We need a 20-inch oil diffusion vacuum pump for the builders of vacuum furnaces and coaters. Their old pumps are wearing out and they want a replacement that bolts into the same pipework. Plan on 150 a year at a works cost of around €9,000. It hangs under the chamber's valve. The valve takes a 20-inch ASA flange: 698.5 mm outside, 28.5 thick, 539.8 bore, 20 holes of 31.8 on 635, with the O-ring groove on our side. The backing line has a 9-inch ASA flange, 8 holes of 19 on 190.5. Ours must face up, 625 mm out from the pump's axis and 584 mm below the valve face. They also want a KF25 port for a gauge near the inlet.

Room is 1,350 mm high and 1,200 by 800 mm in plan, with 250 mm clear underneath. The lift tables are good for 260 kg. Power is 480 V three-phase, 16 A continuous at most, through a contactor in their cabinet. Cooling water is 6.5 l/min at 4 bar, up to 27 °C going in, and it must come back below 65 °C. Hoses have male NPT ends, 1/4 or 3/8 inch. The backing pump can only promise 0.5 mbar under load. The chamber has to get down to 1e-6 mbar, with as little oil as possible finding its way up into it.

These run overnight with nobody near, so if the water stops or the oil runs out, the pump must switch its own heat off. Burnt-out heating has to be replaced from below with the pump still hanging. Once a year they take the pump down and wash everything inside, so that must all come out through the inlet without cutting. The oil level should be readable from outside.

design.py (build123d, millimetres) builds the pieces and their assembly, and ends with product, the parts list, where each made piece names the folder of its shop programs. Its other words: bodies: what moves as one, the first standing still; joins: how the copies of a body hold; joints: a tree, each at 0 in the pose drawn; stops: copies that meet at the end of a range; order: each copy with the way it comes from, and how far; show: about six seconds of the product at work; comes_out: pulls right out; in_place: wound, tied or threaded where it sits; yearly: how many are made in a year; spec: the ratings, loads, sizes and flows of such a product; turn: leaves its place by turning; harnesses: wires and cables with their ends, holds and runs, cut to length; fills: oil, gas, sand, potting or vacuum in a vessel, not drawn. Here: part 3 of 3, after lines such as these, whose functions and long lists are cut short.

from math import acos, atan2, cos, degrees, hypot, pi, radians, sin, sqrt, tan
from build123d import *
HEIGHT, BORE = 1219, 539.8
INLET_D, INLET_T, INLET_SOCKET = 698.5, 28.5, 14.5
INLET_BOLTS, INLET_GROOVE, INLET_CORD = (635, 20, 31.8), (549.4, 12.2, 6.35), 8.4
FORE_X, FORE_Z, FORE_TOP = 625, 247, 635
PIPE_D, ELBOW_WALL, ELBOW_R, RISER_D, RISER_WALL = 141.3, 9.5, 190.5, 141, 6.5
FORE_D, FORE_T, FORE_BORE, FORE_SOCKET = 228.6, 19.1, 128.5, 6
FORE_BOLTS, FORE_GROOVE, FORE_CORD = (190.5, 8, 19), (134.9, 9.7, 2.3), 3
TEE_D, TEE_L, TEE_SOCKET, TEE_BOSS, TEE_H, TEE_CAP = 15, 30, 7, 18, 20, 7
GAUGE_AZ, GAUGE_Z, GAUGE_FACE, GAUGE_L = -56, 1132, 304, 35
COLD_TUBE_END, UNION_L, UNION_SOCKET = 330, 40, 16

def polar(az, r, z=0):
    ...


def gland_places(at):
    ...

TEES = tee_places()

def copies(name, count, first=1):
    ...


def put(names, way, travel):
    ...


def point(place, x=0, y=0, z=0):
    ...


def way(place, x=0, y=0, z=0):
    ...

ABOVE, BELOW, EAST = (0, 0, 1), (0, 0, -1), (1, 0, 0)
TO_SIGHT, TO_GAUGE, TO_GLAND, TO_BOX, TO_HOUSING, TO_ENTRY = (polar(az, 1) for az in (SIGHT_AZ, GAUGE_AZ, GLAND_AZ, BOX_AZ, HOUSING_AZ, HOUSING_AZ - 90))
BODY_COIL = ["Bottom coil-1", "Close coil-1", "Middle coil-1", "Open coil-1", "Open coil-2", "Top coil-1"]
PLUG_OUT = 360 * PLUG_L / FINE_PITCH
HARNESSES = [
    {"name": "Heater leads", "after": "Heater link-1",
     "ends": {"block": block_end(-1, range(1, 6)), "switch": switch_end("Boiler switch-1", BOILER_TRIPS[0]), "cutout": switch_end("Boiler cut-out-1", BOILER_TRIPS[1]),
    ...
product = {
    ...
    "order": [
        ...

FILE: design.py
        *[put(copies(name, count), TO_SIGHT, 40) for name, count in (("Glass O-ring", 1), ("Sight glass", 1), ("Glass gasket", 1), ("Sight cover", 1), ("Sight screw", 6),
                                                                     ("Level scale", 1), ("Scale screw", 2))],
        *[put(f"{name}-{k}", side, 30) for k, side in ((1, ABOVE), (2, BELOW)) for name in ("Plug O-ring", "Oil plug")],
        put(["Centring ring-1", "Centring seal-1"], TO_GAUGE, 60),
        put("Gauge blank-1", TO_GAUGE, 60),
        put("Gauge clamp-1", ABOVE, 22), put("Gauge clamp-2", BELOW, 22), put("Clamp bolt-1", polar(GAUGE_AZ - 90, 1), 30),
        put(["Inlet O-ring-1", "Foreline O-ring-1"], ABOVE, 20),
        *[put(f"Shipping plug-{k}", way(place, z=1), 20) for k, place in enumerate(TEES, 1)],
    ],
    "show": [{"move": {"fill": PLUG_OUT}, "seconds": 3}, {"move": {"fill": 0}, "seconds": 3}],
    "fills": [{"in": "Boiler plate-1", "of": "silicone oil", "litres": 4.7}],  # the pool stands on the plate, inside the shell and the sight neck
    "harnesses": HARNESSES,
    "spec": {
        "size": [FORE_X + (INLET_D + FORE_D) / 2, INLET_D, HEIGHT], "grams": 227000,
        "volts": 480, "watts": 12000, "mbar": 7e-8, "range_c": [15, 240], "meets": ["silicone oil", "water"],
        "hot": {"Boiler plate-1": 240, "Boiler switch-1": 200, "Boiler cut-out-1": 200, **dict.fromkeys(copies("Heater", 6), 550)},
        "vacuum": ["Shell-1", "Inlet flange-1", "Boiler plate-1", "Foreline cone-1", "Elbow-1", "Riser-1", "Foreline flange-1", "Gauge port-1", "Sight neck-1", "Sight glass-1"],
        "wetted": [*BODY_COIL, *copies("Coil coupling", 5), "Foreline coil-1", "Cold cap tube-1", *copies("Water tee", 4), *copies("Water union", 2)],
        "mates": [["Inlet flange-1", f"PCD {INLET_BOLTS[0]}", [0, 0, HEIGHT], ABOVE],
                  ["Foreline flange-1", f"PCD {FORE_BOLTS[0]}", [FORE_X, 0, FORE_TOP], ABOVE],
                  ["Gauge port-1", "KF25 flange", list(polar(GAUGE_AZ, GAUGE_FACE, GAUGE_Z)), list(TO_GAUGE)],
                  *[[name, "1/4 NPT"] for name in copies("Water tee", 4)], *[[name, "3/8 NPT"] for name in copies("Water union", 2)]],
        "loads": [{"in": name, "bar": 4} for name in (*BODY_COIL, "Foreline coil-1", "Cold cap tube-1")],
        # The user's hoses put the three water passages in series: cold cap, body, foreline
        "flows": [{"of": "air", "bar": -1, "in": [0, -BORE / 4, HEIGHT - 10], "out": [FORE_X + PIPE_D / 4, 0, FORE_TOP - 10], "bore": 12},
                  *[{"of": "water", "bar": 4, "in": point(a, z=TEE_H / 2), "out": point(b, z=TEE_H / 2), "bore": 8} for a, b in (TEES[1::-1], TEES[2:])],
                  {"of": "water", "bar": 4, "bore": 8, **{end: point(place, z=UNION_L / 2) for end, place in zip(("in", "out"), gland_places(COLD_TUBE_END))}}],
    },
}
